**Hand-over after the visit: CPU cooler for a 2U server**

The customer builds 2U rack servers and needs an active CPU heatsink, a finned cooler with its own fan, for one SP3 processor a board. The chassis fans are too weak to cool it alone. They want 50,000 a year.

**Heat.** 180 W continuous, with air entering at 35 °C. The processor's lid must stay below 85 °C. Air runs from front to rear and may leave the cooler at most 20 K warmer, because other boards use it next.

**Space.** 88 mm across the airflow, 130 mm along it, and 72 mm from the lid up to the cover. Only the fan lead may leave that space. Mass up to 550 g.

**Socket.**
- The package is 58.5 x 75.4 mm, long side along the airflow. The lid's flat top is 54 x 72 mm, with hot dies towards both ends.
- Four M3.5 x 0.6 nuts stand in two pairs, 106 mm apart along the airflow. One pair is 46 mm wide, the other 65 mm. The nut faces lie 2.95 mm below the lid's top.
- Some boards have the socket turned round, so the air may meet either pair first. They want one set of parts for both.
- Total force on the lid is 270 to 400 N, though fitters tighten to 1.5 N·m with a T20 driver. The screws must stay with the cooler.
- The contact face must be flat within 0.05 mm over any 25 mm.

**Power.** A keyed four-pin PWM fan header, 2.54 mm pitch, 12 V, 1 A at most.

**Service and safety.** A technician must be able to change the fan without lifting the cooler off the processor. An 8 mm rod must not pass the fan's intake. Servers ship with the cooler fitted, so nothing may rattle.

---

**Which way the air goes**

The lid may rise 50 K above the inlet air, and the air itself may take 20 K of that. 180 W at a 20 K rise needs 180 / (1.14 x 1007 x 20) = 7.8 l/s. I aim for 15 K, which is 10.5 l/s.

A fan lying on top would blow down and outwards, while the customer wants the air to leave at the rear. With 72 mm of height it would also leave little for fins: 25 mm of fan, about 10 mm of intake room and 4.5 mm of base leave some 32 mm. So the fan stands upright in front of the fins. A 70 mm fan on that base would need 74.5 mm. The 60 x 25 mm size fits, with the standard holes on a 50 mm square.

The fan and fins share one base, 117 mm long and 78.6 mm wide. The fins take 60 mm of its length and are 60 mm high.

**Getting heat up the fins**

I choose 52 aluminium fins, 0.3 mm thick at 1.5 mm pitch, so the air gaps are 1.2 mm. Gross area is 52 x 2 x 60 x 60 mm = 0.37 m². Laminar flow in such a gap gives about 7.54 x 0.027 / 0.0024 = 85 W/m²K, so evenly warm fins would need only about 6 K over the air.

Fed from the bottom alone, they wouldn't be evenly warm. For a 60 mm fin, mL = 0.06 x √(2 x 85 / (220 x 0.0003)) = 3.0, an efficiency of about a third. A plain finned block therefore wastes most of its height. I use heat pipes to carry heat to 30 and 50 mm above the deck.

A 6 mm sintered pipe, round and straight, carries about 45 W. Four give 180 W; three would give 135 W and lean on the direct path through the base for the rest. Two pipes bend up on the right and two on the left, so each outer fin pack needs slots for only two bends.

The fan pushes the fins back, so the front 22.5 mm of the contact plate has no fins above it, yet there are dies there. The two front pipes therefore veer forward by 33 and 22 degrees, and the first ends under the fan. The lower legs are pressed to 7.7 x 3 mm and lie just below the deck.

The contact plate is copper, 54 x 72 x 2.9 mm, to match the lid. Grooves 1.6 mm deep hold the pipes and leave 1.3 mm of copper under them. Grease 0.1 mm thick over 50 x 68 mm costs 180 x 0.0001 / (6 x 0.0034) = 0.9 K.

**Force that doesn't depend on the fitter**

1.5 N·m on a plain M3.5 screw pulls roughly 1.5 / (0.2 x 0.0035) = 2,100 N, far above the limit for all four. So I use shoulder screws with springs. The shoulder bottoms on the nut, and spring length sets the force.

The spring has 1.2 mm wire, 8 mm outside diameter and five active coils: 81,500 x 1.2⁴ / (8 x 6.8³ x 5) = 13.4 N/mm. It is 18.8 mm free and 16.2 mm at rest, so it holds 35 N and the screw can't rattle. The 3.5 mm stroke brings it to 12.7 mm and 82 N, or 328 N for four. Seven coils are solid at 8.4 mm. An E-clip under the base keeps each screw captive.

The base's corners are 2 mm thick. At the root, 82 N x 6.5 mm over a section 22.3 x 2 mm gives about 36 MPa, which is low against the yield strength of die-cast A380, about 160 MPa. Each end has holes for both the 46 and the 65 mm pair, so one base suits either socket direction.

**Fan, duct and guard**

I buy the motor: 12 V, 7.2 W, 8,400 rpm, two ball bearings. With our frame and impeller I expect about 21 l/s free and 200 Pa shut. At 10.5 l/s the air moves at 2.9 m/s between the fins, and the gaps take 12 x 1.9e-5 x 0.06 x 2.9 / 0.0012² = 28 Pa. A straight line between the fan's end points still offers about 100 Pa there, which leaves some 70 Pa for the duct and the pipes. Their loss has still to be worked out.

The frame and impeller are glass-filled PBT. The blades run 0.7 to 0.9 mm from the bore's throat. Seven blades pass four struts, so no two blades reach a strut at the same moment.

The fan could be screwed straight to the base, but its 57 mm bore must feed fins 76.8 mm wide. A 1 mm steel bracket does both jobs: its wings spread the air, and two feet hold it to the deck. Undoing those two screws and the lead's clamp frees the fan and bracket together while the cooler stays clamped.

Left loose over the deck, the lead could rattle in a shipped server. A flat nylon clamp therefore holds its four wires behind the fins, with a third screw like those in the feet. The clamp sits near the middle of the deck, clear of the sprung screws in either socket direction.

The guard has four rings of 1.5 mm wire, 6 mm apart in radius, under two V-shaped legs. The gaps between rings are 4.5 mm. The largest opening, inside the smallest ring, is about 6 mm.

**Making 50,000 a year**

- The base is die-cast with 2 degrees of draft, parted on the deck, and nickel plated so that solder wets it.
- The contact plate is blanked from strip and grooved with one cutter width.
- Fins come from a progressive die that also forms their hooks. Three packs need only three outlines.
- The bracket is a progressive-die part with one inside bend radius and drawn, tapped collars. The collars give 2.1 mm of thread where the sheet has 1 mm.
- The frame is moulded with four side slides. The impeller's blades don't overlap along the axis, so its mould opens straight.
- Guard wires are bent, resistance welded, then plated.
- The spring seats are cold headed and the springs coiled.

Pipes, motor, screws, clips, rivets, plug, lead clamp and grease are bought.

**Order of assembly**

1. Line up the fin packs and push the pipes in, two from each side. Lay solder paste through the notches above the pipe holes.
2. Add the base and contact plate from below and solder everything in one pass. Then skim the contact face, since soldering can distort it.
3. Screw on the bracket with a 0.4 mm shim against the fins. Slots in its feet allow this.
4. Build and balance the fan, stand it on the deck, and drive its four screws through the holes in the front flange. Then screw the lead's clamp to the rear of the deck.
5. Rivet on the guard. It comes after the screws because its rivets fill those holes.
6. Fit seats, springs, screws and clips, and print the grease.

**Check against the brief**

- *Lid below 85 °C:* to be tested. I estimate 70 °C at the front and 65 °C at the rear.
- *Air rise up to 20 K:* to be tested; it needs 8.2 l/s, since the fan's own 7.2 W warms the air too.
- *Space:* met. 79.0 of 88 mm across the pipe tips, 117 of 130 mm long, 64.9 of 72 mm from the lid to the bracket's top fold.
- *Mass:* estimated at 475 g against 550 g; to be weighed.
- *Force:* met by calculation, 4 x 82 = 328 N against 270 to 400 N, provided the springs are ordered to hold their fitted force within 17%.
- *Flatness:* to be tested after skimming. The springs may arch the base by an estimated 0.06 mm over its length.
- *Either socket direction:* met with the same parts, but the screws must be moved to the other holes.
- *Captive screws:* met, by the E-clips.
- *No rattle:* still to be tested. Each spring presses with 82 N once fitted, and the lead is clamped to the deck behind the fins. Between the fan and the clamp some 130 mm of it still run free round the right side, so the test must show that it doesn't knock there.
- *Header:* met in running, 7.2 / 12 = 0.6 A of the 1 A allowed, through a keyed four-pin plug at 2.54 mm pitch; the starting current is to be tested. As drawn, only 14 mm of lead are free between the clamp and the plug. The customer must still say where the header stands on both kinds of board, and the lead must be ordered long enough for both.
- *Fan change:* met with three screws, two in the bracket's feet and one in the lead's clamp. The lead lies over the right-hand foot screw and must be held aside.
- *8 mm rod:* met, about 6 mm at the widest opening.

Two weak spots remain. The busiest pipe carries an estimated 39 W, and pressing and bending take an unknown part of its 45 W. The supplier must state the limit for our shape; if it is under 39 W, the pipe must be thicker or pressed less flat. The duct is only about 4 mm deep, so air must turn sharply to reach the outer fins, and they may get less than their share. That flow must be worked out before release, and the duct deepened if it falls short.

design.py (build123d, millimetres) builds the pieces and their assembly, and ends with product, the parts list, where each made piece names the folder of its shop programs. Its other words: bodies: what moves as one, the first standing still; joins: how the copies of a body hold; joints: a tree, each at 0 in the pose drawn; flexible: thin and springy; stops: copies that meet at the end of a range; springs: their two ends; cables: drawn only; order: each copy with the way it comes from, and how far; show: about six seconds of the product at work; prop: only held or worked on; hosted: borne by the machine named in part_of; part_of: the larger machine; in_place: wound, tied or threaded where it sits; yearly: how many are made in a year; spec: the ratings, loads, sizes and flows of such a product; tools: tool points with their payload.

FILE: design.py
"""2U active CPU heat sink: a 60 mm fan blows through zipped fins on four heat pipes."""
from math import acos, asin, cos, degrees, hypot, pi, radians, sin, sqrt

from build123d import *


# Base plate; heights are from its top face, the deck
BASE_W, BASE_L, BASE_T, BASE_R, BASE_DRAFT = 78.6, 117, 4, 1, 2
EAR_W, EAR_L, EAR_SINK, EAR_T = 22.3, 12, 0.3, 2
MOUNT_NARROW, MOUNT_WIDE, MOUNT_L, MOUNT_HOLE = 46, 65, 106, 6.5  # SP3 socket; both pairs at both ends, so that the fan can face either way
SPOT_D, SPOT_DEPTH = 9.2, 0.2  # a spot face round each of these holes
WINDOW_W, WINDOW_X, WINDOW_R = 9.2, 33, 1  # the window follows the pipes
FOOT_X, FOOT_Y = 35, -23
M3, M3_CLEAR, PAN_D, PAN_H, T10_D = 3, 3.4, 5.6, 2.4, 2.8  # ISO 7045 and ISO 14583
FOOT_SCREW_L, FAN_SCREW_L = 5, 8
WASHER_D, WASHER_T = 7, 0.5  # captive on the fan's screws, ISO 10644

# Contact plate and grease on the lid of an SP3 processor (58.5 x 75.4)
CONTACT_W, CONTACT_L, CONTACT_T, CONTACT_R, CONTACT_PLAY = 54, 72, 2.9, 2, 0.2
CONTACT_SEAT = 1.6  # the plate's top lies so far under the deck, and its face stands proud of the base
FLAT_W, FLAT_T, SOLDER = 7.7, 3, 0.1  # the pipes are pressed flat, with room for solder above and below
GROOVE_W, GROOVE_DEPTH = 8, FLAT_T + 2 * SOLDER - CONTACT_SEAT  # the pipes' beds in the plate
GREASE_W, GREASE_L, GREASE_T = 50, 68, 0.1
CPU_W, CPU_L, CPU_T, CPU_H = 58.5, 75.4, 4, 7
DECK = CPU_H + GREASE_T + CONTACT_T + CONTACT_SEAT

# Heat pipes: y of the U's foot, y and z of the upper leg, the side that bends, and the lower leg's veer
PIPES = [(-6, -6, 30, 1, 33), (3, 3, 50, 1, 22), (12, 29.2, 50, -1, 0), (21, 37.5, 30, -1, 0)]  # two legs veer over the processor's front dies
PIPE_D, PIPE_HOLE, PIPE_R, BLEND_L = 6, 6.1, 18, 9  # the low pipes bend tighter, at half their span
PIPE_BACK, PIPE_TIP, PIPE_TAIL, TIP_L, TIP_D = 35.5, 39.5, 21.5, 2.5, 2.6
PIPE_DEPTH = SOLDER + FLAT_T / 2

# Fins: a left, a middle and a right pack
FIN_T, FIN_PITCH, FIN_H, FIN_FRONT, FIN_REAR = 0.3, 1.5, 60, -13.5, 46.5
FIN_COUNTS, FOLD_R = (15, 22, 15), 0.25
FIN_W = (sum(FIN_COUNTS) - 1) * FIN_PITCH + FIN_T
LOCK_IN, LOCK_GAP = 7.5, 0.8  # two rows of locks
LOCK_NECK, LOCK_HEAD, LOCK_L, LOCK_PLAY = 1.8, 2.6, 0.7, 0.06  # the form of their hooks
SLOT_W = 7.4
FEED_W, FEED_TOP = 2, 5.2  # a notch opens into each pipe hole; solder paste is laid through it, on the pipe

# Sprung shoulder screws: M3.5 x 0.6 into the SP3 frame, T20 drive
HEAD_D, HEAD_H, SHANK_D, THREAD_D, THREAD_L, STROKE = 7.6, 7, 5, 3.5, 4, 3.5
TORX_D, TORX_DEPTH = 3.9, 2.5
CLIP_GROOVE, CLIP_D, CLIP_T, SHOULDER = 4, 9, 0.7, 1  # DIN 6799
SEAT_D, SEAT_H, SEAT_SPIGOT, SEAT_DEPTH, SEAT_BORE = 8.8, 2.5, 6.3, 1.5, 5.2
SPRING_D, SPRING_WIRE, SPRING_COILS, SPRING_L, SPRING_FREE = 8, 1.2, 5, 16.2, 18.8  # 82 N each with the screw home
SCREWS = [(s * w / 2, y) for w, y in ((MOUNT_NARROW, -MOUNT_L / 2), (MOUNT_WIDE, MOUNT_L / 2)) for s in (-1, 1)]
SEAT_Z = DECK - EAR_SINK - SPOT_DEPTH
SPRING_Z = SEAT_Z + SEAT_H
HEAD_Z = SPRING_Z + SPRING_L
CLIP_Z = DECK - EAR_SINK - EAR_T - CLIP_T

# Fan, 60 x 25 with holes on the standard 50 square; heights are from its outlet face
FAN, FAN_T, FAN_R, FAN_FLANGE, FAN_HOLES, FAN_HOLE, FAN_Y = 60, 25, 4, 4, 50, 4.3, -18
BORE_R, MOUTH_R, BARREL_R, FLARE_R, FLARE_L, HEAD_ROOM = 28.5, 32, 31, 33, 4.5, 7.4
WALL, DRAFT, BLEND_R = 1.5, 1, 0.8
HUB_D, BOSS_D, BOSS_H, STRUT_W = 31, 11, 5.5, 2.2
LEAD_ANGLE, LEAD_W, LEAD_DEPTH, LEAD_FROM = -25, 3.2, 3, 8.5
GRIP_AT, GRIP_GAP, GRIP_R = (20, 26), 2.4, 1  # two pairs of ribs pinch the lead in its groove
TUBE_D, BOARD_D, BOARD_T, STATOR_D, SHAFT_D = 8, 27, 1, 22, 3
CUP_D, CUP_Z, CUP_H, GLUE = 27.6, 7.5, 14, 0.15
RIBS, RIB_R, RIB_L, RIB_CRUSH = 6, 0.6, 11, 0.05  # crush ribs centre the impeller on the rotor's cup
PEG_D, PEG_HOLE, PEG_H, PEG_CIRCLE = 2.3, 2.6, 1.5, 16
BLADES, BLADE_D, BLADE_T, BLADE_RISE, ROOT_CHORD, TIP_CHORD, CAMBER, SWEEP = 7, 55.6, 1.6, 12, 10, 20, 0.7, 2  # number and form of the blades
LABEL_W, LABEL_L, LABEL_T, LABEL_R, LABEL_Y = 15, 20, 0.1, 2, -31

# Fan bracket; sizes are from the fan's axis
SHEET, BEND_R, EDGE_R, BRACKET_GAP, SEAM = 1, 0.8, 0.6, 0.4, 0.2
BEND_OUT = SHEET + BEND_R
PLATE_X, PLATE_Y, TOP_X = 31, 28.5, 29.5
RELIEF = 1.2  # notches where the bends meet
PLENUM = FIN_FRONT - FAN_Y - BRACKET_GAP
WING_ANGLE, WING_L, WING_LOW = 25, 7, FAN / 2 - BEND_OUT
FOOT_W, FOOT_END = 7, 4
FOOT_SLOT = 1  # slots in the feet set the gap to the fins
COLLAR_H = 1.1  # tapped collars for the fan's screws
OPENING_W, OPENING_H, OPENING_R = 57, 53, 22

# Finger guard and its push rivets
WIRE, RING_WIRE, RING_DS, RING_Z, WELD_SINK = 1.6, 1.5, (16.5, 28.5, 40.5, 52.5), 2.5, 0.03
LEG_OFFSET, APEX_R, KINK, KINK_R, EYE_R, EYE_WRAP, NECK = 0.6, 3, 55, 1.6, 2.9, 300, 0.5
RIVET_HEAD, RIVET_H, RIVET_COLLAR = 7.6, 1.4, 0.5
RIVET_D, RIVET_PIN, RIVET_SPREAD, RIVET_NOSE, RIVET_SLOT, RIVET_BITE = 4, 2.2, 5.2, 3, 1, 0.2  # the pin spreads the legs against the flange

# Lead: four twisted wires in a sleeve; its run beyond the fan, over the deck
CORE_D, TWIST, SLEEVE_D, SLEEVE_BORE, SLEEVE_L = 1.4, 40, 4.2, 3.6, 26
CORES = ("black", "#b82840", "#e0d060", "#27406e")
LEAD_RUN = [(33.5, -21.5, 13.5), (42, -15.5, 12), (52, -3.5, 11), (56.5, 14, 9.5), (52, 33, 8), (43, 46, 8)]
PLUG_W, PLUG_L, PLUG_H, PLUG_PITCH, PLUG_Y = 10.5, 12.7, 4.8, 2.54, 72  # four-pin fan plug (Molex 47054): ground, 12 V, tachometer, PWM
PINS = [(1.5 - k) * PLUG_PITCH for k in range(4)]
KEY_W, KEY_H, KEY_GAP = 0.8, 1, 5.6  # the keys straddle the header's tab, 5.1 wide behind pins 1 to 3
CLAMP_X, CLAMP_Y, CLAMP_W, CLAMP_T = -9, 55, 6, 0.8  # the lead's clamp behind the fins: its screw, width and wall

UP = (Align.CENTER, Align.CENTER, Align.MIN)
DOWN = (Align.CENTER, Align.CENTER, Align.MAX)
FAN_AT = Location((0, FAN_Y, DECK + FAN / 2), (90, 0, 0))
GUARD_AT = FAN_AT * Pos(0, 0, FAN_T)
BRACKET_AT = FAN_AT * Rot(0, 180, 0)
FAN_CORNERS = GridLocations(FAN_HOLES, FAN_HOLES, 2, 2).locations


def outline(corners):
    """A face from corners (x, y) or (x, y, radius)."""
    with BuildSketch(mode=Mode.PRIVATE) as sketch:
        Polygon(*[c[:2] for c in corners], align=None)
        for x, y, r in (c for c in corners if len(c) == 3):
            fillet(sketch.vertices().sort_by_distance((x, y, 0))[0], r)
    face = sketch.face()
    return face if face.normal_at().Z > 0 else -face


def turned(corners):
    """A solid of revolution about z from corners (r, z)."""
    return Solid.revolve(Plane.XZ * outline(corners), 360, Axis.Z)


def pipe_bend(foot, y, z):
    """The span of a pipe's U, and the radius of its bends."""
    span = hypot(y - foot, z + PIPE_DEPTH)
    return span, min(PIPE_R, span / 2)


def flat_line(foot, y, z, side, veer):
    """The middle line of a pipe's lower leg, from the U to the tail."""
    end = Vector(PIPE_BACK - pipe_bend(foot, y, z)[1], 0)
    with BuildLine(mode=Mode.PRIVATE) as line:
        if veer:
            end = CenterArc(end - (0, PIPE_R), PIPE_R, 90, veer) @ 1
        PolarLine(end, (end.X + PIPE_TAIL) / cos(radians(veer)), 180 + veer)
    return line.wire()


def pipe_line(foot, y, z, side, veer):
    """The middle line of the rest: a U that leans from the lower leg to the upper one, along x."""
    span, bend = pipe_bend(foot, y, z)
    start = PIPE_BACK - bend
    with BuildLine(Plane((0, 0, 0), (1, 0, 0), (0, -z - PIPE_DEPTH, side * (y - foot))), mode=Mode.PRIVATE) as line:
        CenterArc((start, bend), bend, -90, 90)
        if span > 2 * bend:
            Line((PIPE_BACK, bend), (PIPE_BACK, span - bend))
        CenterArc((start, span - bend), bend, 0, 90)
        Line((start, span), (TIP_L - PIPE_TIP, span))
    return line.wire()


def pipe_at(foot, y, z, side, veer, height=DECK - PIPE_DEPTH):
    return Location((0, foot, height), 0 if side > 0 else 180)


def pipe_track(sizes, reach):
    """A lower leg's line on the deck, drawn on under its U as far as reach from the middle."""
    leg = flat_line(*sizes)
    return pipe_at(*sizes, 0) * Wire([Edge.make_line((reach, 0), leg @ 0), *leg.order_edges()])


def make_base():
    with BuildSketch() as window:
        add([Face(pipe_track(p, WINDOW_X - WINDOW_W / 2).offset_2d(WINDOW_W / 2 + WINDOW_R)) for p in PIPES])
        offset(amount=-WINDOW_R)  # rounds the tongues between the pipes
    with BuildPart() as base:
        with BuildSketch():
            RectangleRounded(BASE_W, BASE_L, BASE_R)
        extrude(amount=-BASE_T, taper=BASE_DRAFT)
        extrude(window.sketch, BASE_T, dir=(0, 0, -1), taper=-BASE_DRAFT, mode=Mode.SUBTRACT)
        # The corners are sunk on top and relieved below, to clear the socket's nuts
        for z, depth in ((-EAR_SINK, EAR_SINK), (-EAR_SINK - EAR_T, -BASE_T)):
            with BuildSketch(Plane.XY.offset(z)):
                with GridLocations(BASE_W, BASE_L, 2, 2):
                    RectangleRounded(2 * EAR_W, 2 * EAR_L, BASE_R)
            extrude(amount=depth, taper=-BASE_DRAFT, mode=Mode.SUBTRACT)
        with BuildSketch(Plane.XY.offset(-CONTACT_SEAT)):  # seat of the contact plate
            RectangleRounded(CONTACT_W + 2 * CONTACT_PLAY, CONTACT_L + 2 * CONTACT_PLAY, CONTACT_R)
        extrude(amount=-BASE_T, taper=-BASE_DRAFT, mode=Mode.SUBTRACT)
        for pair in (MOUNT_NARROW, MOUNT_WIDE):
            with Locations((0, 0, -EAR_SINK)), GridLocations(pair, MOUNT_L, 2, 2):
                CounterBoreHole(MOUNT_HOLE / 2, SPOT_D / 2, SPOT_DEPTH)
        with Locations((-FOOT_X, FOOT_Y), (FOOT_X, FOOT_Y), (CLAMP_X, CLAMP_Y)):
            Hole(M3 / 2)
    return base.part


def make_contact_plate():
    with BuildPart() as plate:
        with BuildSketch():
            RectangleRounded(CONTACT_W, CONTACT_L, CONTACT_R)
        extrude(amount=-CONTACT_T)
        for p in PIPES:
            with BuildPart(mode=Mode.SUBTRACT) as groove:
                extrude(Face(pipe_track(p, WINDOW_X).offset_2d(GROOVE_W / 2)), GROOVE_DEPTH, dir=(0, 0, -1))
                fillet(groove.edges().group_by(Axis.Z)[0], FLAT_T / 2)
    return plate.part


def make_pipe(*sizes):
    leg, line = flat_line(*sizes), pipe_line(*sizes)
    rest = line.trim(BLEND_L / line.length, 1)
    with BuildPart() as pipe:
        with BuildSketch(Plane.YZ.offset((leg @ 0).X)) as flat:
            SlotOverall(FLAT_W, FLAT_T)
        with BuildSketch(Plane(rest @ 0, z_dir=rest % 0)) as tube:
            Circle(PIPE_D / 2)
        loft()
        sweep(flat.sketch, leg)
        sweep(tube.sketch, rest)
        with Locations(Location(rest @ 1, (0, -90, 0))):
            add(turned([(0, 0), (PIPE_D / 2, 0), (PIPE_D / 2, TIP_L / 2, 1.5), (TIP_D / 2, TIP_L, 1), (0, TIP_L)]))
    return pipe.part


def fin_shape(side):
    """Outline, folded edges, pipe holes and locks (y, z) of a fin that is slotted for the bends on that side."""
    s, k = SLOT_W / 2, FEED_W / 2
    crown = lambda y, z: [(y - s, z + s, 2.6), (y - k, z + s), (y - k, z + FEED_TOP, 0.9), (y + k, z + FEED_TOP, 0.9), (y + k, z + s), (y + s, z + s, 2.6)]
    (f0, y0, z0), (f1, y1, z1), (f2, y2, z2), (f3, y3, z3) = (p[:3] for p in PIPES)
    slot = {0: [],
            1: [(f0 - s, 0), *crown(y0, z0)[:-1], (y1 - s, z0 + s, 0.6), *crown(y1, z1), (f1 + s, 0)],
            -1: [(f2 - s, 0), (y2 - s, z2), *crown(y2, z2), (y2 + s, z3 + s, 0.6), *crown(y3, z3)[1:], (y3 + s, z3 - 2, s), (f3 + s + 1.5, 0)]}[side]
    corners = [(FIN_FRONT, 0), *slot, (FIN_REAR, 0), (FIN_REAR, FIN_H), (FIN_FRONT, FIN_H)]
    # The folds are broken at the locks, and the bottom one at the slot
    mouth = [slot[0][0] - 0.5, slot[-1][0] + 0.5] if slot else []
    locks = [(y, z) for y in (FIN_FRONT + LOCK_IN, FIN_REAR - LOCK_IN) for z in (0, FIN_H) if z or not (mouth and mouth[0] < y < mouth[1])]
    folds = []
    for edge, breaks in ((FIN_H, []), (0, mouth)):
        ends = sorted([FIN_FRONT, FIN_REAR, *breaks, *[y + way * LOCK_GAP / 2 for y, z in locks if z == edge for way in (-1, 1)]])
        folds += [(start, end, edge) for start, end in zip(ends[::2], ends[1::2])]
    return corners, folds, [(y, z) for _, y, z, bends, _ in PIPES if bends != side], locks


def keyhole(grow=0):
    """A pipe's hole with its notch for the solder."""
    with BuildSketch(mode=Mode.PRIVATE) as hole:
        Circle(PIPE_HOLE / 2 + grow)
        SlotArc(Edge.make_line((0, 0), (0, FEED_TOP - FEED_W / 2)), FEED_W + 2 * grow)
    return hole.sketch


def hooks(play=0):
    """A lock's two dovetail hooks on the edge of a fold or, with play, their sockets in the next fin."""
    corners = [(LOCK_GAP / 2, 0), (LOCK_NECK / 2 + play, 0), (LOCK_HEAD / 2 + play, LOCK_L), (LOCK_GAP / 2, LOCK_L)]
    return [Solid.extrude(Plane.XZ * outline([(s * x, z) for x, z in corners]), (0, FIN_T, 0)) for s in (-1, 1)]


def make_fins(side):
    """A pack of fins along z, each with its folds and collars, and hooked into the next; the last fin on the right is plain."""
    corners, folds, holes, locks = fin_shape(side)
    count = FIN_COUNTS[side + 1]
    with BuildPart() as plate:
        with BuildSketch():
            add(outline(corners))
            with Locations(*holes):
                add(keyhole(), mode=Mode.SUBTRACT)
        extrude(amount=FIN_T)
    with BuildPart() as fin:
        add(plate.part)
        with BuildSketch():
            for start, end, z in folds:
                with Locations(((start + end) / 2, max(z - FIN_T, 0) + FIN_T / 2)):
                    Rectangle(end - start, FIN_T)
            with Locations(*holes):  # the collar runs on round the notch
                add(keyhole(FIN_T))
                add(keyhole(), mode=Mode.SUBTRACT)
        extrude(amount=FIN_PITCH)
        fillet(fin.edges().filter_by(Axis.X).group_by(Axis.Y)[-1].sort_by(Axis.Z)[0], FOLD_R)
    with BuildPart() as locked:  # the hooks of the fin before lie in its sockets
        add(fin.part)
        with Locations(*[(y, max(z - FIN_T, 0)) for y, z in locks]):
            add(hooks(LOCK_PLAY), mode=Mode.SUBTRACT)
            add(hooks())
    with BuildPart() as pack:
        add([Pos(0, 0, k * FIN_PITCH) * one.part for k, one in enumerate([fin, *[locked] * (count - 2), plate if side > 0 else locked])])
    return pack.part


def fins_at(side):
    return Location(Plane.YZ.offset(sum(FIN_COUNTS[:side + 1]) * FIN_PITCH - FIN_W / 2)) * Pos(0, DECK)


# The bracket's bends: a point of the root on the face before, the way the flap points, and its angle
TOP_BEND, WING_BEND, FOOT_BEND = ((0, PLATE_Y), 0, 90), ((PLATE_X, 0), -90, WING_ANGLE), ((WING_LOW, 0), -90, -90)


def hinge_z(angle):
    return BEND_OUT if angle > 0 else -BEND_R


def bent(bends):
    """Where the flap beyond these bends lies."""
    place = Location()
    for at, way, angle in bends:
        place *= Location((*at, hinge_z(angle)), way) * Rot(angle, 0, 0) * Pos(0, 0, -hinge_z(angle))
    return place


def on_foot(x, y):
    """A point of the deck, as it lies on the bracket's foot."""
    point = (bent([WING_BEND, FOOT_BEND]).inverse() * Pos(x, -FAN / 2, y - FAN_Y)).position
    return point.X, point.Y


def bracket_half():
    """One half of the plate's outline, from the bottom up, and its top flap, wing and foot: their bends and their corners, from root to root."""
    bottom, low, high, notch = BRACKET_GAP - FAN / 2, WING_LOW - RELIEF, PLATE_Y + BEND_R - SEAM, PLATE_Y - SHEET / 2
    top, tip = PLENUM - BEND_OUT, (bent([WING_BEND]) * Pos(0, WING_L)).position
    plate = [(TOP_X, bottom, EDGE_R), (TOP_X, -low, EDGE_R), (PLATE_X, -low),
             (PLATE_X, high), (TOP_X + RELIEF, high), (TOP_X + RELIEF, notch, SHEET / 2), (TOP_X, notch, 0.4), (TOP_X, PLATE_Y)]
    flap = [(TOP_X, 0), ((TOP_X + tip.X) / 2, 0), (tip.X, tip.Z - BEND_OUT), (tip.X, top, EDGE_R), (0, top), (0, 0)]
    wing = [(low, 0), (low, RELIEF, 0.5), (WING_LOW, RELIEF), (WING_LOW, WING_L), (-high, WING_L, EDGE_R), (-high, 0)]
    foot = [(-RELIEF, 0), *[(*on_foot(FOOT_X + s * FOOT_W / 2, FOOT_Y - FOOT_END), FOOT_W / 2 - 0.5) for s in (-1, 1)], (-WING_L, 0)]
    return plate, [([TOP_BEND], flap), ([WING_BEND], wing), ([WING_BEND, FOOT_BEND], foot)]


FOOT_HOLE = [on_foot(FOOT_X, FOOT_Y + s * FOOT_SLOT / 2) for s in (-1, 1)]


def make_bracket():
    """The plate lies on the fan; wings and top flap lead the air to the fins, and each wing stands on a foot."""
    plate, flaps = bracket_half()
    with BuildPart() as bracket:
        with BuildSketch():
            add(outline([(0, plate[0][1]), *plate, (0, PLATE_Y)]))
            RectangleRounded(OPENING_W, OPENING_H, OPENING_R, mode=Mode.SUBTRACT)
        extrude(amount=SHEET)
        for bends, corners in flaps:
            angle, start, end = bends[-1][2], corners[0][0], corners[-1][0]
            root = Plane.XZ * outline([(start, 0), (end, 0), (end, SHEET), (start, SHEET)])
            with Locations(bent(bends)):
                add([Solid.revolve(root, abs(angle), Axis((0, 0, hinge_z(angle)), (-angle, 0, 0))), Solid.extrude(outline(corners), (0, 0, SHEET))])
        with BuildSketch(Plane(bent([WING_BEND, FOOT_BEND]))):
            SlotArc(Edge.make_line(*FOOT_HOLE), M3_CLEAR)
        extrude(amount=SHEET, mode=Mode.SUBTRACT)
        mirror(about=Plane.YZ)
        with Locations(*FAN_CORNERS):
            Cylinder((M3 + SHEET) / 2, SHEET + COLLAR_H, align=UP)
            Hole(M3 / 2)
    return bracket.part


def fan_bore():
    """The air's way: narrowest at the struts, flared at both ends as far as the square allows."""
    with BuildPart() as bore:
        with BuildSketch(Plane.XY.offset(FLARE_L)) as throat:
            Rectangle(2 * BORE_R + 0.2, 2 * BORE_R + 0.2)
        extrude(throat.sketch, FAN_T - FLARE_L, taper=-DRAFT)
        extrude(throat.sketch, -FLARE_L, taper=-DRAFT)
        add(turned([(0, 0), (MOUTH_R, 0), (BORE_R, FLARE_L), (BORE_R + 0.2, FAN_T - FLARE_L), (MOUTH_R, FAN_T), (0, FAN_T)]), mode=Mode.INTERSECT)
    return bore.part


def lead_groove():
    with BuildPart() as groove:
        with BuildSketch(Plane.XY.offset(LEAD_DEPTH)):
            with PolarLocations(LEAD_FROM, 1, LEAD_ANGLE):
                Rectangle(FAN / 2, LEAD_W, align=(Align.MIN, Align.CENTER))
            with Locations(Rot(0, 0, LEAD_ANGLE)), Locations(*[(r, s * (GRIP_GAP / 2 + GRIP_R)) for r in GRIP_AT for s in (-1, 1)]):
                Circle(GRIP_R, mode=Mode.SUBTRACT)
        extrude(amount=-LEAD_DEPTH, taper=-DRAFT)
    return groove.part

def make_frame():
    low, high = FAN_FLANGE, FAN_T - FAN_FLANGE
    with BuildPart() as frame:
        with BuildSketch():
            RectangleRounded(FAN, FAN, FAN_R)
        extrude(amount=FAN_T)
        add(turned([(FAN, low - 0.3), (FLARE_R, low, BLEND_R), (BARREL_R, 2 * low, low), (BARREL_R, high - low, low), (FLARE_R, high, BLEND_R), (FAN, high + 0.3)]), mode=Mode.SUBTRACT)
        with Locations(*[Pos(0, 0, low) * corner for corner in FAN_CORNERS]):
            Cylinder(HEAD_ROOM / 2, high - low, align=UP, mode=Mode.SUBTRACT)
        with Locations(*FAN_CORNERS):
            Hole(FAN_HOLE / 2)
        add(fan_bore(), mode=Mode.SUBTRACT)
        # Motor seat on four struts; the wide one carries the lead
        with BuildSketch(Plane.XY.offset(FLARE_L)):
            Circle(HUB_D / 2)
            Rectangle(STRUT_W, 2 * MOUTH_R, rotation=LEAD_ANGLE)
            Rectangle(2 * MOUTH_R, STRUT_W, rotation=LEAD_ANGLE)
            Rectangle(MOUTH_R, LEAD_W + 2 * WALL, rotation=LEAD_ANGLE, align=(Align.MIN, Align.CENTER))
        extrude(amount=-FLARE_L, taper=DRAFT)
        with BuildSketch(Plane.XY.offset(WALL)):
            Circle(HUB_D / 2 - WALL)
        extrude(amount=FLARE_L, taper=-DRAFT, mode=Mode.SUBTRACT)
        with BuildSketch(Plane.XY.offset(WALL)):
            Circle(BOSS_D / 2)
        extrude(amount=BOSS_H - WALL, taper=DRAFT)
        Hole((TUBE_D + GLUE) / 2)
        add(lead_groove(), mode=Mode.SUBTRACT)
    return frame.part

def blade(start, end):
    """A cambered layer from root to tip, between two depths under a blade's front face; its edges have draft."""
    with BuildPart() as layer:
        for r, chord, lead in ((HUB_D / 2 - 2.5, ROOT_CHORD, 0), (BLADE_D / 2 + 1, TIP_CHORD, SWEEP)):
            upper, lower = ([(lead + k * (chord / 2 + depth * sin(radians(2 * DRAFT))), CUP_H - depth + (k - 1) * BLADE_RISE / 2 + CAMBER * (k == 0))
                             for k in (-1, 0, 1)] for depth in (start, end))
            with BuildSketch(Plane.YZ.offset(r)):
                with BuildLine():
                    ThreePointArc(*upper)
                    ThreePointArc(*lower)
                    Line(upper[0], lower[0])
                    Line(upper[2], lower[2])
                make_face()
        loft()
    return layer.part


def make_impeller():
    r, top = HUB_D / 2, CUP_H + WALL
    with BuildPart() as impeller:
        add(turned([(0, 0), (r + 0.3, 0), (r, top, 1.5), (0, top)]))
        # Under the blades the hub's draft runs the other way
        with PolarLocations(0, BLADES):
            add(blade(BLADE_T / 2, top), mode=Mode.SUBTRACT)
        Cone(r - 0.3, r - 0.05, CUP_H, align=UP)
        with PolarLocations(0, BLADES):
            add(blade(0, BLADE_T))
        Cylinder(BLADE_D / 2, top, align=UP, mode=Mode.INTERSECT)
        add(turned([(0, 0), (CUP_D / 2 + 0.3, 0), (CUP_D / 2 + 0.12, CUP_H, BLEND_R), (0, CUP_H)]), mode=Mode.SUBTRACT)
        with Locations((0, 0, CUP_H - RIB_L)), PolarLocations(CUP_D / 2 - RIB_CRUSH + RIB_R, RIBS):
            add(turned([(0, 0), (RIB_R / 4, 0), (RIB_R, 2), (RIB_R, RIB_L), (0, RIB_L)]))
        with Locations((0, 0, CUP_H)), PolarLocations(PEG_CIRCLE / 2, 3):  # pegs that the rotor drives
            Cylinder(PEG_D / 2, PEG_H, align=DOWN)
    return impeller.part


def make_stator():
    """The bought motor's bearing tube, driver board and wound core"""
    board, top = BOSS_H + BOARD_T, CUP_Z + CUP_H - 3
    return turned([(SHAFT_D / 2, 0.5), (TUBE_D / 2, 0.5), (TUBE_D / 2, BOSS_H), (BOARD_D / 2, BOSS_H), (BOARD_D / 2, board), (STATOR_D / 2, board), (STATOR_D / 2, top), (SHAFT_D / 2, top)])


def make_rotor():
    """The bought motor's cup, magnet and shaft"""
    r, roof = STATOR_D / 2 + 0.5, CUP_H - 2.5
    with BuildPart() as rotor:
        add(turned([(0, 1 - CUP_Z), (SHAFT_D / 2 - 0.02, 1 - CUP_Z), (SHAFT_D / 2 - 0.02, roof), (r, roof), (r, 0), (CUP_D / 2, 0), (CUP_D / 2, CUP_H, 1), (0, CUP_H)]))
        with Locations((0, 0, CUP_H)), PolarLocations(PEG_CIRCLE / 2, 3):
            Hole(PEG_HOLE / 2, PEG_H + 0.3)
    return rotor.part


def make_ring(d):
    with BuildPart() as ring:
        Torus(d / 2, RING_WIRE / 2)
    return ring.part


def ring_at(d):
    """A hoop is butt welded, and turned so that the butt lies under the middle of a leg."""
    return GUARD_AT * Location((0, 0, RING_Z), 45 - degrees(asin(2 * LEG_OFFSET / d)))


def leg_path():
    """Half a guard leg, from the apex of its V to the eye: the moves, their edges, and how the wire ends."""
    z = RING_Z + (WIRE + RING_WIRE) / 2 - WELD_SINK
    slope = (z - WIRE / 2 - 2 * KINK_R * (1 - cos(radians(KINK)))) / sin(radians(KINK))
    neck = acos((KINK_R + LEG_OFFSET) / (KINK_R + EYE_R))
    run = 2 * KINK_R * sin(radians(KINK)) + slope * cos(radians(KINK)) + NECK + (KINK_R + EYE_R) * sin(neck)
    moves = [("BEND", 45, APEX_R), ("FEED", FAN_HOLES / sqrt(2) - LEG_OFFSET - APEX_R - run), ("TURN", 90), ("BEND", KINK, KINK_R), ("FEED", slope),
             ("TURN", 180), ("BEND", KINK, KINK_R), ("FEED", NECK), ("TURN", 90), ("BEND", degrees(neck), KINK_R), ("TURN", 180), *[("BEND", EYE_WRAP / 2, EYE_R)] * 2]
    at, heading, toward, edges = Vector((LEG_OFFSET + APEX_R) * sqrt(2) - APEX_R, 0, z), Vector(0, 1, 0), Vector(1, 0, 0), []
    for word, size, *radius in moves:
        if word == "TURN":
            toward = toward.rotate(Axis((0, 0, 0), heading), size)
        elif word == "FEED":
            edges.append(Edge.make_line(at, at + heading * size))
        else:
            centre, axis = at + toward * radius[0], Axis((0, 0, 0), heading.cross(toward))
            edges.append(Edge.make_three_point_arc(*[centre - toward.rotate(axis, size * k / 2) * radius[0] for k in range(3)]))
            heading, toward = heading.rotate(axis, size), toward.rotate(axis, size)
        at = edges[-1] @ 1
    return moves, edges, (at, heading, toward)


def make_leg():
    path = Wire(leg_path()[1])
    with BuildPart() as leg:
        with BuildSketch(Plane(path @ 0, z_dir=path % 0)):
            Circle(WIRE / 2)
        sweep(path=path)
        mirror(about=Plane.XZ)
    return leg.part


def make_rivet():
    """A two-piece push rivet as set: its pin is home, and the spread legs draw the guard onto the flange."""
    grip, r = WIRE + FAN_FLANGE, RIVET_D / 2
    with BuildPart() as rivet:
        add(turned([(0, 0), (r, 0), (r, 0.6 - grip), (FAN_HOLE / 2 + RIVET_BITE, -grip), (RIVET_SPREAD / 2, -grip - 0.6), (r - 0.3, -grip - RIVET_NOSE), (0, -grip - RIVET_NOSE)]))
        with Locations((0, 0, -WIRE)), PolarLocations(0, 2, angular_range=180):
            Box(RIVET_SLOT, RIVET_SPREAD, FAN_FLANGE + RIVET_NOSE, align=DOWN, mode=Mode.SUBTRACT)
        Cylinder(RIVET_PIN / 2, grip + RIVET_NOSE, align=DOWN)
        add(turned([(0, RIVET_H), (RIVET_HEAD / 2 - 1.2, RIVET_H, 3), (RIVET_HEAD / 2, RIVET_COLLAR), (RIVET_HEAD / 2, 0), (0, 0)]))
    return rivet.part


def make_label():
    with BuildPart() as label:
        with BuildSketch():
            RectangleRounded(LABEL_W, LABEL_L, LABEL_R)
        extrude(amount=LABEL_T)
    return label.part


def six_lobes(d):
    with BuildSketch(mode=Mode.PRIVATE) as recess:
        Circle(d / 2)
        with PolarLocations(d * 0.55, 6):
            Circle(d * 0.19, mode=Mode.SUBTRACT)
    return recess.sketch


def make_shoulder_screw():
    groove, r = CLIP_Z + CLIP_T - HEAD_Z, SHANK_D / 2
    low = groove - CLIP_T - 0.05
    with BuildPart() as screw:
        add(turned([(0, HEAD_H), (HEAD_D / 2, HEAD_H, 0.8), (HEAD_D / 2, 0), (r, 0), (r, groove), (CLIP_GROOVE / 2, groove), (CLIP_GROOVE / 2, low), (r, low),
                    (r, low - SHOULDER), (THREAD_D / 2, low - SHOULDER), (THREAD_D / 2, low - SHOULDER - THREAD_L, 0.4), (0, low - SHOULDER - THREAD_L)]))
        with BuildSketch(Plane.XY.offset(HEAD_H)):
            add(six_lobes(TORX_D))
        extrude(amount=-TORX_DEPTH, mode=Mode.SUBTRACT)
        with Locations((0, 0, HEAD_H)):
            Cone(TORX_D / 2 - 0.6, TORX_D / 2 + 0.5, 0.6, align=DOWN, mode=Mode.SUBTRACT)
    return screw.part


def make_seat():
    return turned([(SEAT_BORE / 2, -SEAT_DEPTH), (SEAT_SPIGOT / 2, -SEAT_DEPTH), (SEAT_SPIGOT / 2, 0), (SEAT_D / 2, 0), (SEAT_D / 2, SEAT_H, 0.3), (SEAT_BORE / 2, SEAT_H)])


def make_spring():
    with BuildPart() as spring:
        Cylinder(SPRING_D / 2, SPRING_L, align=UP)
        Hole(SPRING_D / 2 - SPRING_WIRE)
    return spring.part


def make_clip():
    with BuildPart() as clip:
        Cylinder(CLIP_D / 2, CLIP_T, align=UP)
        Hole(CLIP_GROOVE / 2)
        Box(CLIP_D, 0.85 * CLIP_GROOVE, CLIP_T, align=(Align.MIN, Align.CENTER, Align.MIN), mode=Mode.SUBTRACT)
    return clip.part


def pan_screw(length):
    return turned([(0, PAN_H), (PAN_D / 2, PAN_H, 1.3), (PAN_D / 2, 0), (M3 / 2, 0), (M3 / 2, -length, 0.3), (0, -length)])


def make_foot_screw():
    with BuildPart() as screw:
        add(pan_screw(FOOT_SCREW_L))
        with Locations((0, 0, PAN_H)), PolarLocations(0, 2, angular_range=180):
            Box(3, 0.7, 1.3, align=DOWN, mode=Mode.SUBTRACT)
    return screw.part


def make_fan_screw():
    """Its T10 blade passes the holes of the fan's front flange."""
    with BuildPart() as screw:
        add(pan_screw(FAN_SCREW_L))
        Cylinder(WASHER_D / 2, WASHER_T, align=DOWN)
        with BuildSketch(Plane.XY.offset(PAN_H)):
            add(six_lobes(T10_D))
        extrude(amount=-PAN_H / 2, mode=Mode.SUBTRACT)
    return screw.part


def make_grease():
    with BuildPart() as grease:
        Box(GREASE_W, GREASE_L, GREASE_T, align=UP)
    return grease.part


def make_processor():
    with BuildPart() as cpu:
        Box(CPU_W, CPU_L, CPU_T, align=UP)
        Box(CONTACT_W, CONTACT_L, CPU_H, align=UP)
    return cpu.part


def make_plug():
    with BuildPart() as plug:
        Box(PLUG_W, PLUG_L, PLUG_H, align=(Align.CENTER, Align.MIN, Align.MIN))
        with Locations((PINS[1], 0, PLUG_H)), GridLocations(KEY_GAP + KEY_W, 0, 2, 1):
            Box(KEY_W, PLUG_L, KEY_H, align=(Align.CENTER, Align.MIN, Align.MIN))
        with Locations(Plane.XZ.offset(-PLUG_L)), Locations((0, PLUG_H / 2)), GridLocations(PLUG_PITCH, 0, 4, 1):
            Box(1, 1, 7, align=UP, mode=Mode.SUBTRACT)
    return plug.part


def make_lead_clamp():
    """A flat clamp, closed round the four wires by its screw."""
    middle = CLAMP_T + CORE_D / 2
    with BuildPart() as clamp:
        with BuildSketch(Plane.XZ):
            with Locations((0, middle)):
                SlotOverall(3 * PLUG_PITCH + CORE_D + 2 * CLAMP_T, CORE_D + 2 * CLAMP_T)
            with Locations((CLAMP_X - CLAMP_W / 2, 0)):
                Rectangle(CLAMP_W + 2, 2 * CLAMP_T, align=(Align.MIN, Align.MIN))
            with Locations((0, middle)):
                SlotOverall(3 * PLUG_PITCH + CORE_D, CORE_D, mode=Mode.SUBTRACT)
        extrude(amount=CLAMP_W / 2, both=True)
        with Locations((CLAMP_X, 0, 0)):
            Hole(M3_CLEAR / 2)
    return clamp.part


LEAD = Edge.make_spline([Vector(x, y, z + DECK) for x, y, z in LEAD_RUN])
SLEEVE = LEAD.trim(0, SLEEVE_L / LEAD.length)


def make_sleeve():
    with BuildPart() as sleeve:
        with BuildSketch(Plane(SLEEVE @ 0, z_dir=SLEEVE % 0)):
            Circle(SLEEVE_D / 2)
            Circle(SLEEVE_BORE / 2, mode=Mode.SUBTRACT)
        sweep(path=SLEEVE)
    return sleeve.part


def core_run(k):
    """Wire k: from its pad on the motor, along the strut, twisted round the side, flat behind the fins, through the clamp, into the plug."""
    strut = Plane(FAN_AT * Rot(0, 0, LEAD_ANGLE))
    across, deep = CORE_D / 2 * (-1, -1, 1, 1)[k], CORE_D / 2 * (-1, 1, 1, -1)[k]
    at = strut.from_local_coords
    run = [(at((LEAD_FROM + 2 - deep, across, BOSS_H)), -strut.z_dir), *[(at((r, across, LEAD_DEPTH / 2 + deep)), strut.x_dir) for r in (HUB_D / 2 - WALL, FLARE_R)]]
    for i in range(1, 13):
        along, way = LEAD.length * i / 12, LEAD % (i / 12)
        spread = CORE_D / sqrt(2) if along < SLEEVE_L + 5 else CORE_D
        out = way.cross(Vector(0, 0, 1)).normalized().rotate(Axis((0, 0, 0), way), 135 - 90 * k + 360 * along / TWIST) * spread
        run.append((LEAD @ (i / 12) + out, way + way.cross(out) * 2 * pi / TWIST))
    run += [((x, FIN_REAR + CORE_D, DECK + 6 + k * CORE_D), (-1, 0, 0)) for x in (MOUNT_WIDE / 2 + 3, PINS[k] + 14)]
    run += [((PINS[k], y, DECK + CLAMP_T + CORE_D / 2), (0, 1, 0)) for y in (CLAMP_Y - CLAMP_W / 2, BASE_L / 2)]
    run += [((PINS[k], PLUG_Y, PLUG_H / 2), (0, 1, 0))]
    return [["frame", list(Vector(p)), list(Vector(way))] for p, way in run]


if __name__ == "__main__":
    screw, seat, spring, clip, leg, rivet = make_shoulder_screw(), make_seat(), make_spring(), make_clip(), make_leg(), make_rivet()
    fan_screw, foot_screw = make_fan_screw(), make_foot_screw()
    assembly = Compound(children=[
        Pos(0, 0, DECK) * make_base(),  # Base plate-1
        Pos(0, 0, DECK - CONTACT_SEAT) * make_contact_plate(),  # Contact plate-1
        pipe_at(*PIPES[0]) * make_pipe(*PIPES[0]),  # Heat pipe A-1
        pipe_at(*PIPES[1]) * make_pipe(*PIPES[1]),  # Heat pipe B-1
        pipe_at(*PIPES[2]) * make_pipe(*PIPES[2]),  # Heat pipe C-1
        pipe_at(*PIPES[3]) * make_pipe(*PIPES[3]),  # Heat pipe D-1
        fins_at(-1) * make_fins(-1),  # Left fins-1
        fins_at(0) * make_fins(0),  # Middle fins-1
        fins_at(1) * make_fins(1),  # Right fins-1
        *[Pos(x, y, SEAT_Z) * seat for x, y in SCREWS],  # Spring seat
        *[Pos(x, y, SPRING_Z) * spring for x, y in SCREWS],  # Spring
        *[Pos(x, y, HEAD_Z) * screw for x, y in SCREWS],  # Shoulder screw
        *[Location((x, y, CLIP_Z), -90 if y > 0 else 90) * clip for x, y in SCREWS],  # E-clip
        BRACKET_AT * make_bracket(),  # Fan bracket-1
        *[Pos(*at) * foot_screw for at in ((-FOOT_X, FOOT_Y, DECK + SHEET), (FOOT_X, FOOT_Y, DECK + SHEET), (CLAMP_X, CLAMP_Y, DECK + 2 * CLAMP_T))],  # Foot screw
        FAN_AT * make_frame(),  # Fan frame-1
        FAN_AT * make_stator(),  # Fan motor stator-1
        FAN_AT * Pos(0, 0, CUP_Z) * make_rotor(),  # Fan motor rotor-1
        FAN_AT * Pos(0, 0, CUP_Z) * make_impeller(),  # Impeller-1
        *[FAN_AT * Pos(0, 0, FAN_FLANGE + WASHER_T) * corner * fan_screw for corner in FAN_CORNERS],  # Fan screw
        ring_at(RING_DS[0]) * make_ring(RING_DS[0]),  # Guard ring A-1
        ring_at(RING_DS[1]) * make_ring(RING_DS[1]),  # Guard ring B-1
        ring_at(RING_DS[2]) * make_ring(RING_DS[2]),  # Guard ring C-1
        ring_at(RING_DS[3]) * make_ring(RING_DS[3]),  # Guard ring D-1
        *[GUARD_AT * Rot(0, 0, turn) * leg for turn in (0, 180)],  # Guard leg
        *[GUARD_AT * Pos(0, 0, WIRE) * corner * rivet for corner in FAN_CORNERS],  # Push rivet
        Pos(0, LABEL_Y, DECK + FAN) * make_label(),  # Label-1
        Pos(0, 0, 0) * make_sleeve(),  # Sleeve-1
        Pos(0, PLUG_Y, 0) * make_plug(),  # Plug-1
        Pos(0, CLAMP_Y, DECK) * make_lead_clamp(),  # Lead clamp-1
        Pos(0, 0, CPU_H) * make_grease(),  # Grease-1
        Pos(0, 0, 0) * make_processor(),  # Processor-1
    ])

FOUR = (1, 2, 3, 4)
PACKS = ["Left fins-1", "Middle fins-1", "Right fins-1"]
PIPE_COPIES = [f"Heat pipe {k}-1" for k in "ABCD"]
PIPE_LS = [flat_line(*p).length + pipe_line(*p).length + TIP_L for p in PIPES]
RINGS = [f"Guard ring {k}-1" for k in "ABCD"]
MOTOR = "fan motor 60 x 25, two ball bearings, PWM, 12 V 7.2 W 8400 rpm 45 CFM 200 Pa"  # flow and pressure are those of the whole fan
FRONT, ABOVE, BELOW = [0, -1, 0], [0, 0, 1], [0, 0, -1]


def copies(name, count=4):
    return [f"{name}-{n + 1}" for n in range(count)]


product = {
    "name": "2U active CPU heat sink",
    "yearly": 50000,
    "part_of": "2U server",
    "pieces": {
        "Base plate": {"folder": "base_plate", "material": "aluminium A380", "finish": "nickel"},
        "Contact plate": {"folder": "contact_plate", "material": "copper", "finish": "copper"},
        **{f"Heat pipe {k}": {"bought": f"heat pipe {PIPE_D} x {length:.0f}, sintered wick", "material": "copper", "finish": "nickel", "grams": round(0.11 * length)} for k, length in zip("ABCD", PIPE_LS)},
        **{f"{side} fins": {"folder": f"{side.lower()}_fins", "material": "aluminium 1050-H14", "finish": "nickel"} for side in ("Left", "Middle", "Right")},
        "Spring seat": {"folder": "spring_seat", "material": "cold-heading steel C10C", "finish": "nickel"},
        "Spring": {"folder": "spring", "material": "spring steel", "finish": "nickel"},
        "Shoulder screw": {"bought": "captive shoulder screw M3.5, T20", "material": "steel", "finish": "nickel", "hosted": True},
        "E-clip": {"bought": "DIN6799 4"},
        "Fan bracket": {"folder": "fan_bracket", "material": "steel DC01", "finish": "black paint"},
        "Foot screw": {"bought": f"ISO7045 M3x{FOOT_SCREW_L}", "finish": "blackened steel"},  # bought with a nylon locking patch
        "Fan frame": {"folder": "fan_frame", "material": "PBT-GF30 V0", "finish": "black plastic"},
        "Fan motor stator": {"bought": MOTOR, "material": "steel", "finish": "copper", "grams": 20},  # steel, copper and a circuit board
        "Fan motor rotor": {"bought": MOTOR, "material": "steel", "finish": "zinc steel", "grams": 16},  # steel and a ferrite ring
        "Impeller": {"folder": "impeller", "material": "PBT-GF30 V0", "finish": "black plastic"},
        "Fan screw": {"bought": f"pan head screw ISO 14583 M3x{FAN_SCREW_L}, T10, with captive washer and locking patch", "material": "steel", "finish": "blackened steel",
                      "threads": [{"male": True, "d": M3, "pitch": 0.5, "from": [0, 0, -WASHER_T], "to": [0, 0, -FAN_SCREW_L]}]},
        **{f"Guard ring {k}": {"folder": f"guard_ring_{k.lower()}", "material": "mild steel S235", "finish": "chrome"} for k in "ABCD"},
        "Guard leg": {"folder": "guard_leg", "material": "mild steel S235", "finish": "chrome"},
        "Push rivet": {"bought": f"nylon push rivet with expanding pin, hole {FAN_HOLE}, grip {WIRE + FAN_FLANGE}", "material": "PA6", "finish": "black plastic", "flexible": True},
        "Label": {"folder": "label", "material": "PET", "finish": "white plastic"},
        "Sleeve": {"bought": f"heat-shrink sleeve 4 x {SLEEVE_L}", "material": "rubber", "finish": "black rubber"},
        "Plug": {"bought": "4-pin fan plug, 2.54 pitch", "material": "PA6", "finish": "white plastic", "grams": 1},
        "Lead clamp": {"bought": "nylon flat cable clamp, 9 mm wide inside, for one M3 screw", "material": "PA6", "finish": "black plastic"},
        "Grease": {"bought": "thermal grease, printed 0.1 mm thick, 6 W/mK", "material": "silicone", "finish": "grey plastic", "grams": 1},
        "Processor": {"bought": "SP3 processor 180 W", "material": "copper", "finish": "nickel", "grams": 110, "prop": True},  # without its socket, frame and board
    },
    "bodies": {"frame": [], "rotor": ["Fan motor rotor-1", "Impeller-1"], **{f"screw {n}": [f"Shoulder screw-{n}", f"E-clip-{n}"] for n in FOUR}},
    "joins": [
        ["Contact plate-1", "Base plate-1", "solder"],  # low-melting paste on the nickel; the springs press the seat onto the plate
        *[[pack, "Base plate-1", "solder"] for pack in PACKS],
        *[[pipe, "Contact plate-1", "solder"] for pipe in PIPE_COPIES],
        *[[pipe, pack, "solder"] for pipe, p in zip(PIPE_COPIES, PIPES) for pack in (PACKS[1], PACKS[1 - p[3]])],
        *[[f"E-clip-{n}", f"Shoulder screw-{n}", "snap"] for n in FOUR],
        ["Fan motor stator-1", "Fan frame-1", "glue"],
        ["Impeller-1", "Fan motor rotor-1", "press"],  # on its crush ribs
        ["Impeller-1", "Fan motor rotor-1", "glue"],  # between them
        *[[ring, leg, "weld"] for ring in RINGS for leg in copies("Guard leg", 2)],  # resistance welds at the crossings
        *[[rivet, "Fan frame-1", "snap"] for rivet in copies("Push rivet")],
        ["Label-1", "Fan frame-1", "glue"],
        ["Grease-1", "Contact plate-1", "glue"],  # a paste that clings and never sets
        ["Grease-1", "Processor-1", "rests"],
    ],

    "joints": [
        {"name": "fan", "type": "hinge", "on": "frame", "moves": "rotor", "at": list(FAN_AT.position), "axis": FRONT},
        # Each screw goes down by turning in its nut in the socket's frame, where its shoulder stops it
        *[{"name": f"screw {n}", "type": "slide", "on": "frame", "moves": f"screw {n}", "at": [x, y, SEAT_Z], "axis": BELOW, "range": [0, STROKE]} for n, (x, y) in zip(FOUR, SCREWS)],
    ],
    "stops": [{"joint": f"screw {n}", "at": 0, "between": [f"E-clip-{n}", "Base plate-1"]} for n in FOUR],
    "springs": [{"copy": f"Spring-{n}", "from": ["frame", [x, y, SPRING_Z]], "to": [f"screw {n}", [x, y, HEAD_Z]]} for n, (x, y) in zip(FOUR, SCREWS)],
    "cables": [{"d": CORE_D, "finish": f"{colour} plastic", "through": core_run(k)} for k, colour in enumerate(CORES)],

    "order": [
        {"group": "cooler", "steps": [
            {"put": ["Middle fins-1"]},
            {"put": ["Left fins-1"], "from": [-1, 0, 0], "travel": 20},
            {"put": ["Right fins-1"], "from": [1, 0, 0], "travel": 20},
            {"put": PIPE_COPIES[:2], "from": [1, 0, 0], "travel": 85},
            {"put": PIPE_COPIES[2:], "from": [-1, 0, 0], "travel": 85},
            {"put": ["Base plate-1"], "from": BELOW, "travel": 20},
            {"put": ["Contact plate-1"], "from": BELOW, "travel": 20},  # its grooves locate pipes and fins; all so far is soldered in one pass of the oven, and then the face is skimmed
            {"put": ["Fan bracket-1"], "from": ABOVE, "travel": 65},
            {"put": copies("Foot screw", 2), "from": ABOVE, "travel": 65},  # tightened with a shim between bracket and fins
            {"group": "fan", "steps": [
                {"put": ["Fan frame-1"]},
                {"put": ["Fan motor stator-1", "Fan motor rotor-1"], "from": FRONT, "travel": 30},
                {"put": ["Impeller-1"], "from": FRONT, "travel": 25},  # then spun and balanced to G6.3, with putty at both ends of the hub
                {"put": ["Sleeve-1", "Lead clamp-1"], "in_place": "threaded"},
                {"put": ["Plug-1"], "from": [0, 1, 0], "travel": 15},
                {"put": ["Label-1"], "from": ABOVE, "travel": 10},
            ]},
            {"put": ["@fan"], "from": ABOVE, "travel": 65},  # it stands on the deck while its screws are driven
            *[{"put": [f"Fan screw-{n}"], "path": [[0, -FAN_SCREW_L - 2, 0], [c.position.X, 0, 0]]} for n, c in zip(FOUR, FAN_CORNERS)],
            {"put": ["Foot screw-3"], "from": ABOVE, "travel": 65},  # closes the lead's clamp
            {"group": "guard", "steps": [{"put": copies("Guard leg", 2)}, {"put": RINGS, "from": [0, 1, 0], "travel": 15}]},
            {"put": ["@guard"], "from": FRONT, "travel": 20},
            {"put": copies("Push rivet"), "from": FRONT, "travel": 25},
            {"put": copies("Spring seat"), "from": ABOVE, "travel": 65},
            {"put": copies("Spring"), "from": ABOVE, "travel": 65},
            {"put": copies("Shoulder screw"), "from": ABOVE, "travel": 75},
            {"put": ["E-clip-1", "E-clip-2"], "from": FRONT, "travel": 15},
            {"put": ["E-clip-3", "E-clip-4"], "from": [0, 1, 0], "travel": 15},
            {"put": ["Grease-1"], "from": BELOW, "travel": 10},
        ]},
        {"put": ["Processor-1"]},
        {"put": ["@cooler"], "from": ABOVE, "travel": 20},
    ],
    "show": [
        {"move": {"screw 1": STROKE, "screw 4": STROKE}, "seconds": 1},
        {"move": {"screw 2": STROKE, "screw 3": STROKE}, "seconds": 1},
        {"move": {"fan": 2160}, "seconds": 4, "steady": True},
    ],
    "spec": {
        "volts": 12, "watts": 7.2, "grams": 475,
        "mates": [["Fan frame-1", "fan 60"], ["Fan bracket-1", "fan 60 seat"]],
        "swap": {"pull": ABOVE, "grip": "Right fins-1", "tools": True, "undo": copies("Shoulder screw")},  # unplugged first, and held by both outer packs
        "air": {"in": FRONT, "watts": 180, "rise": 15, "inlet": 35},
    },
}
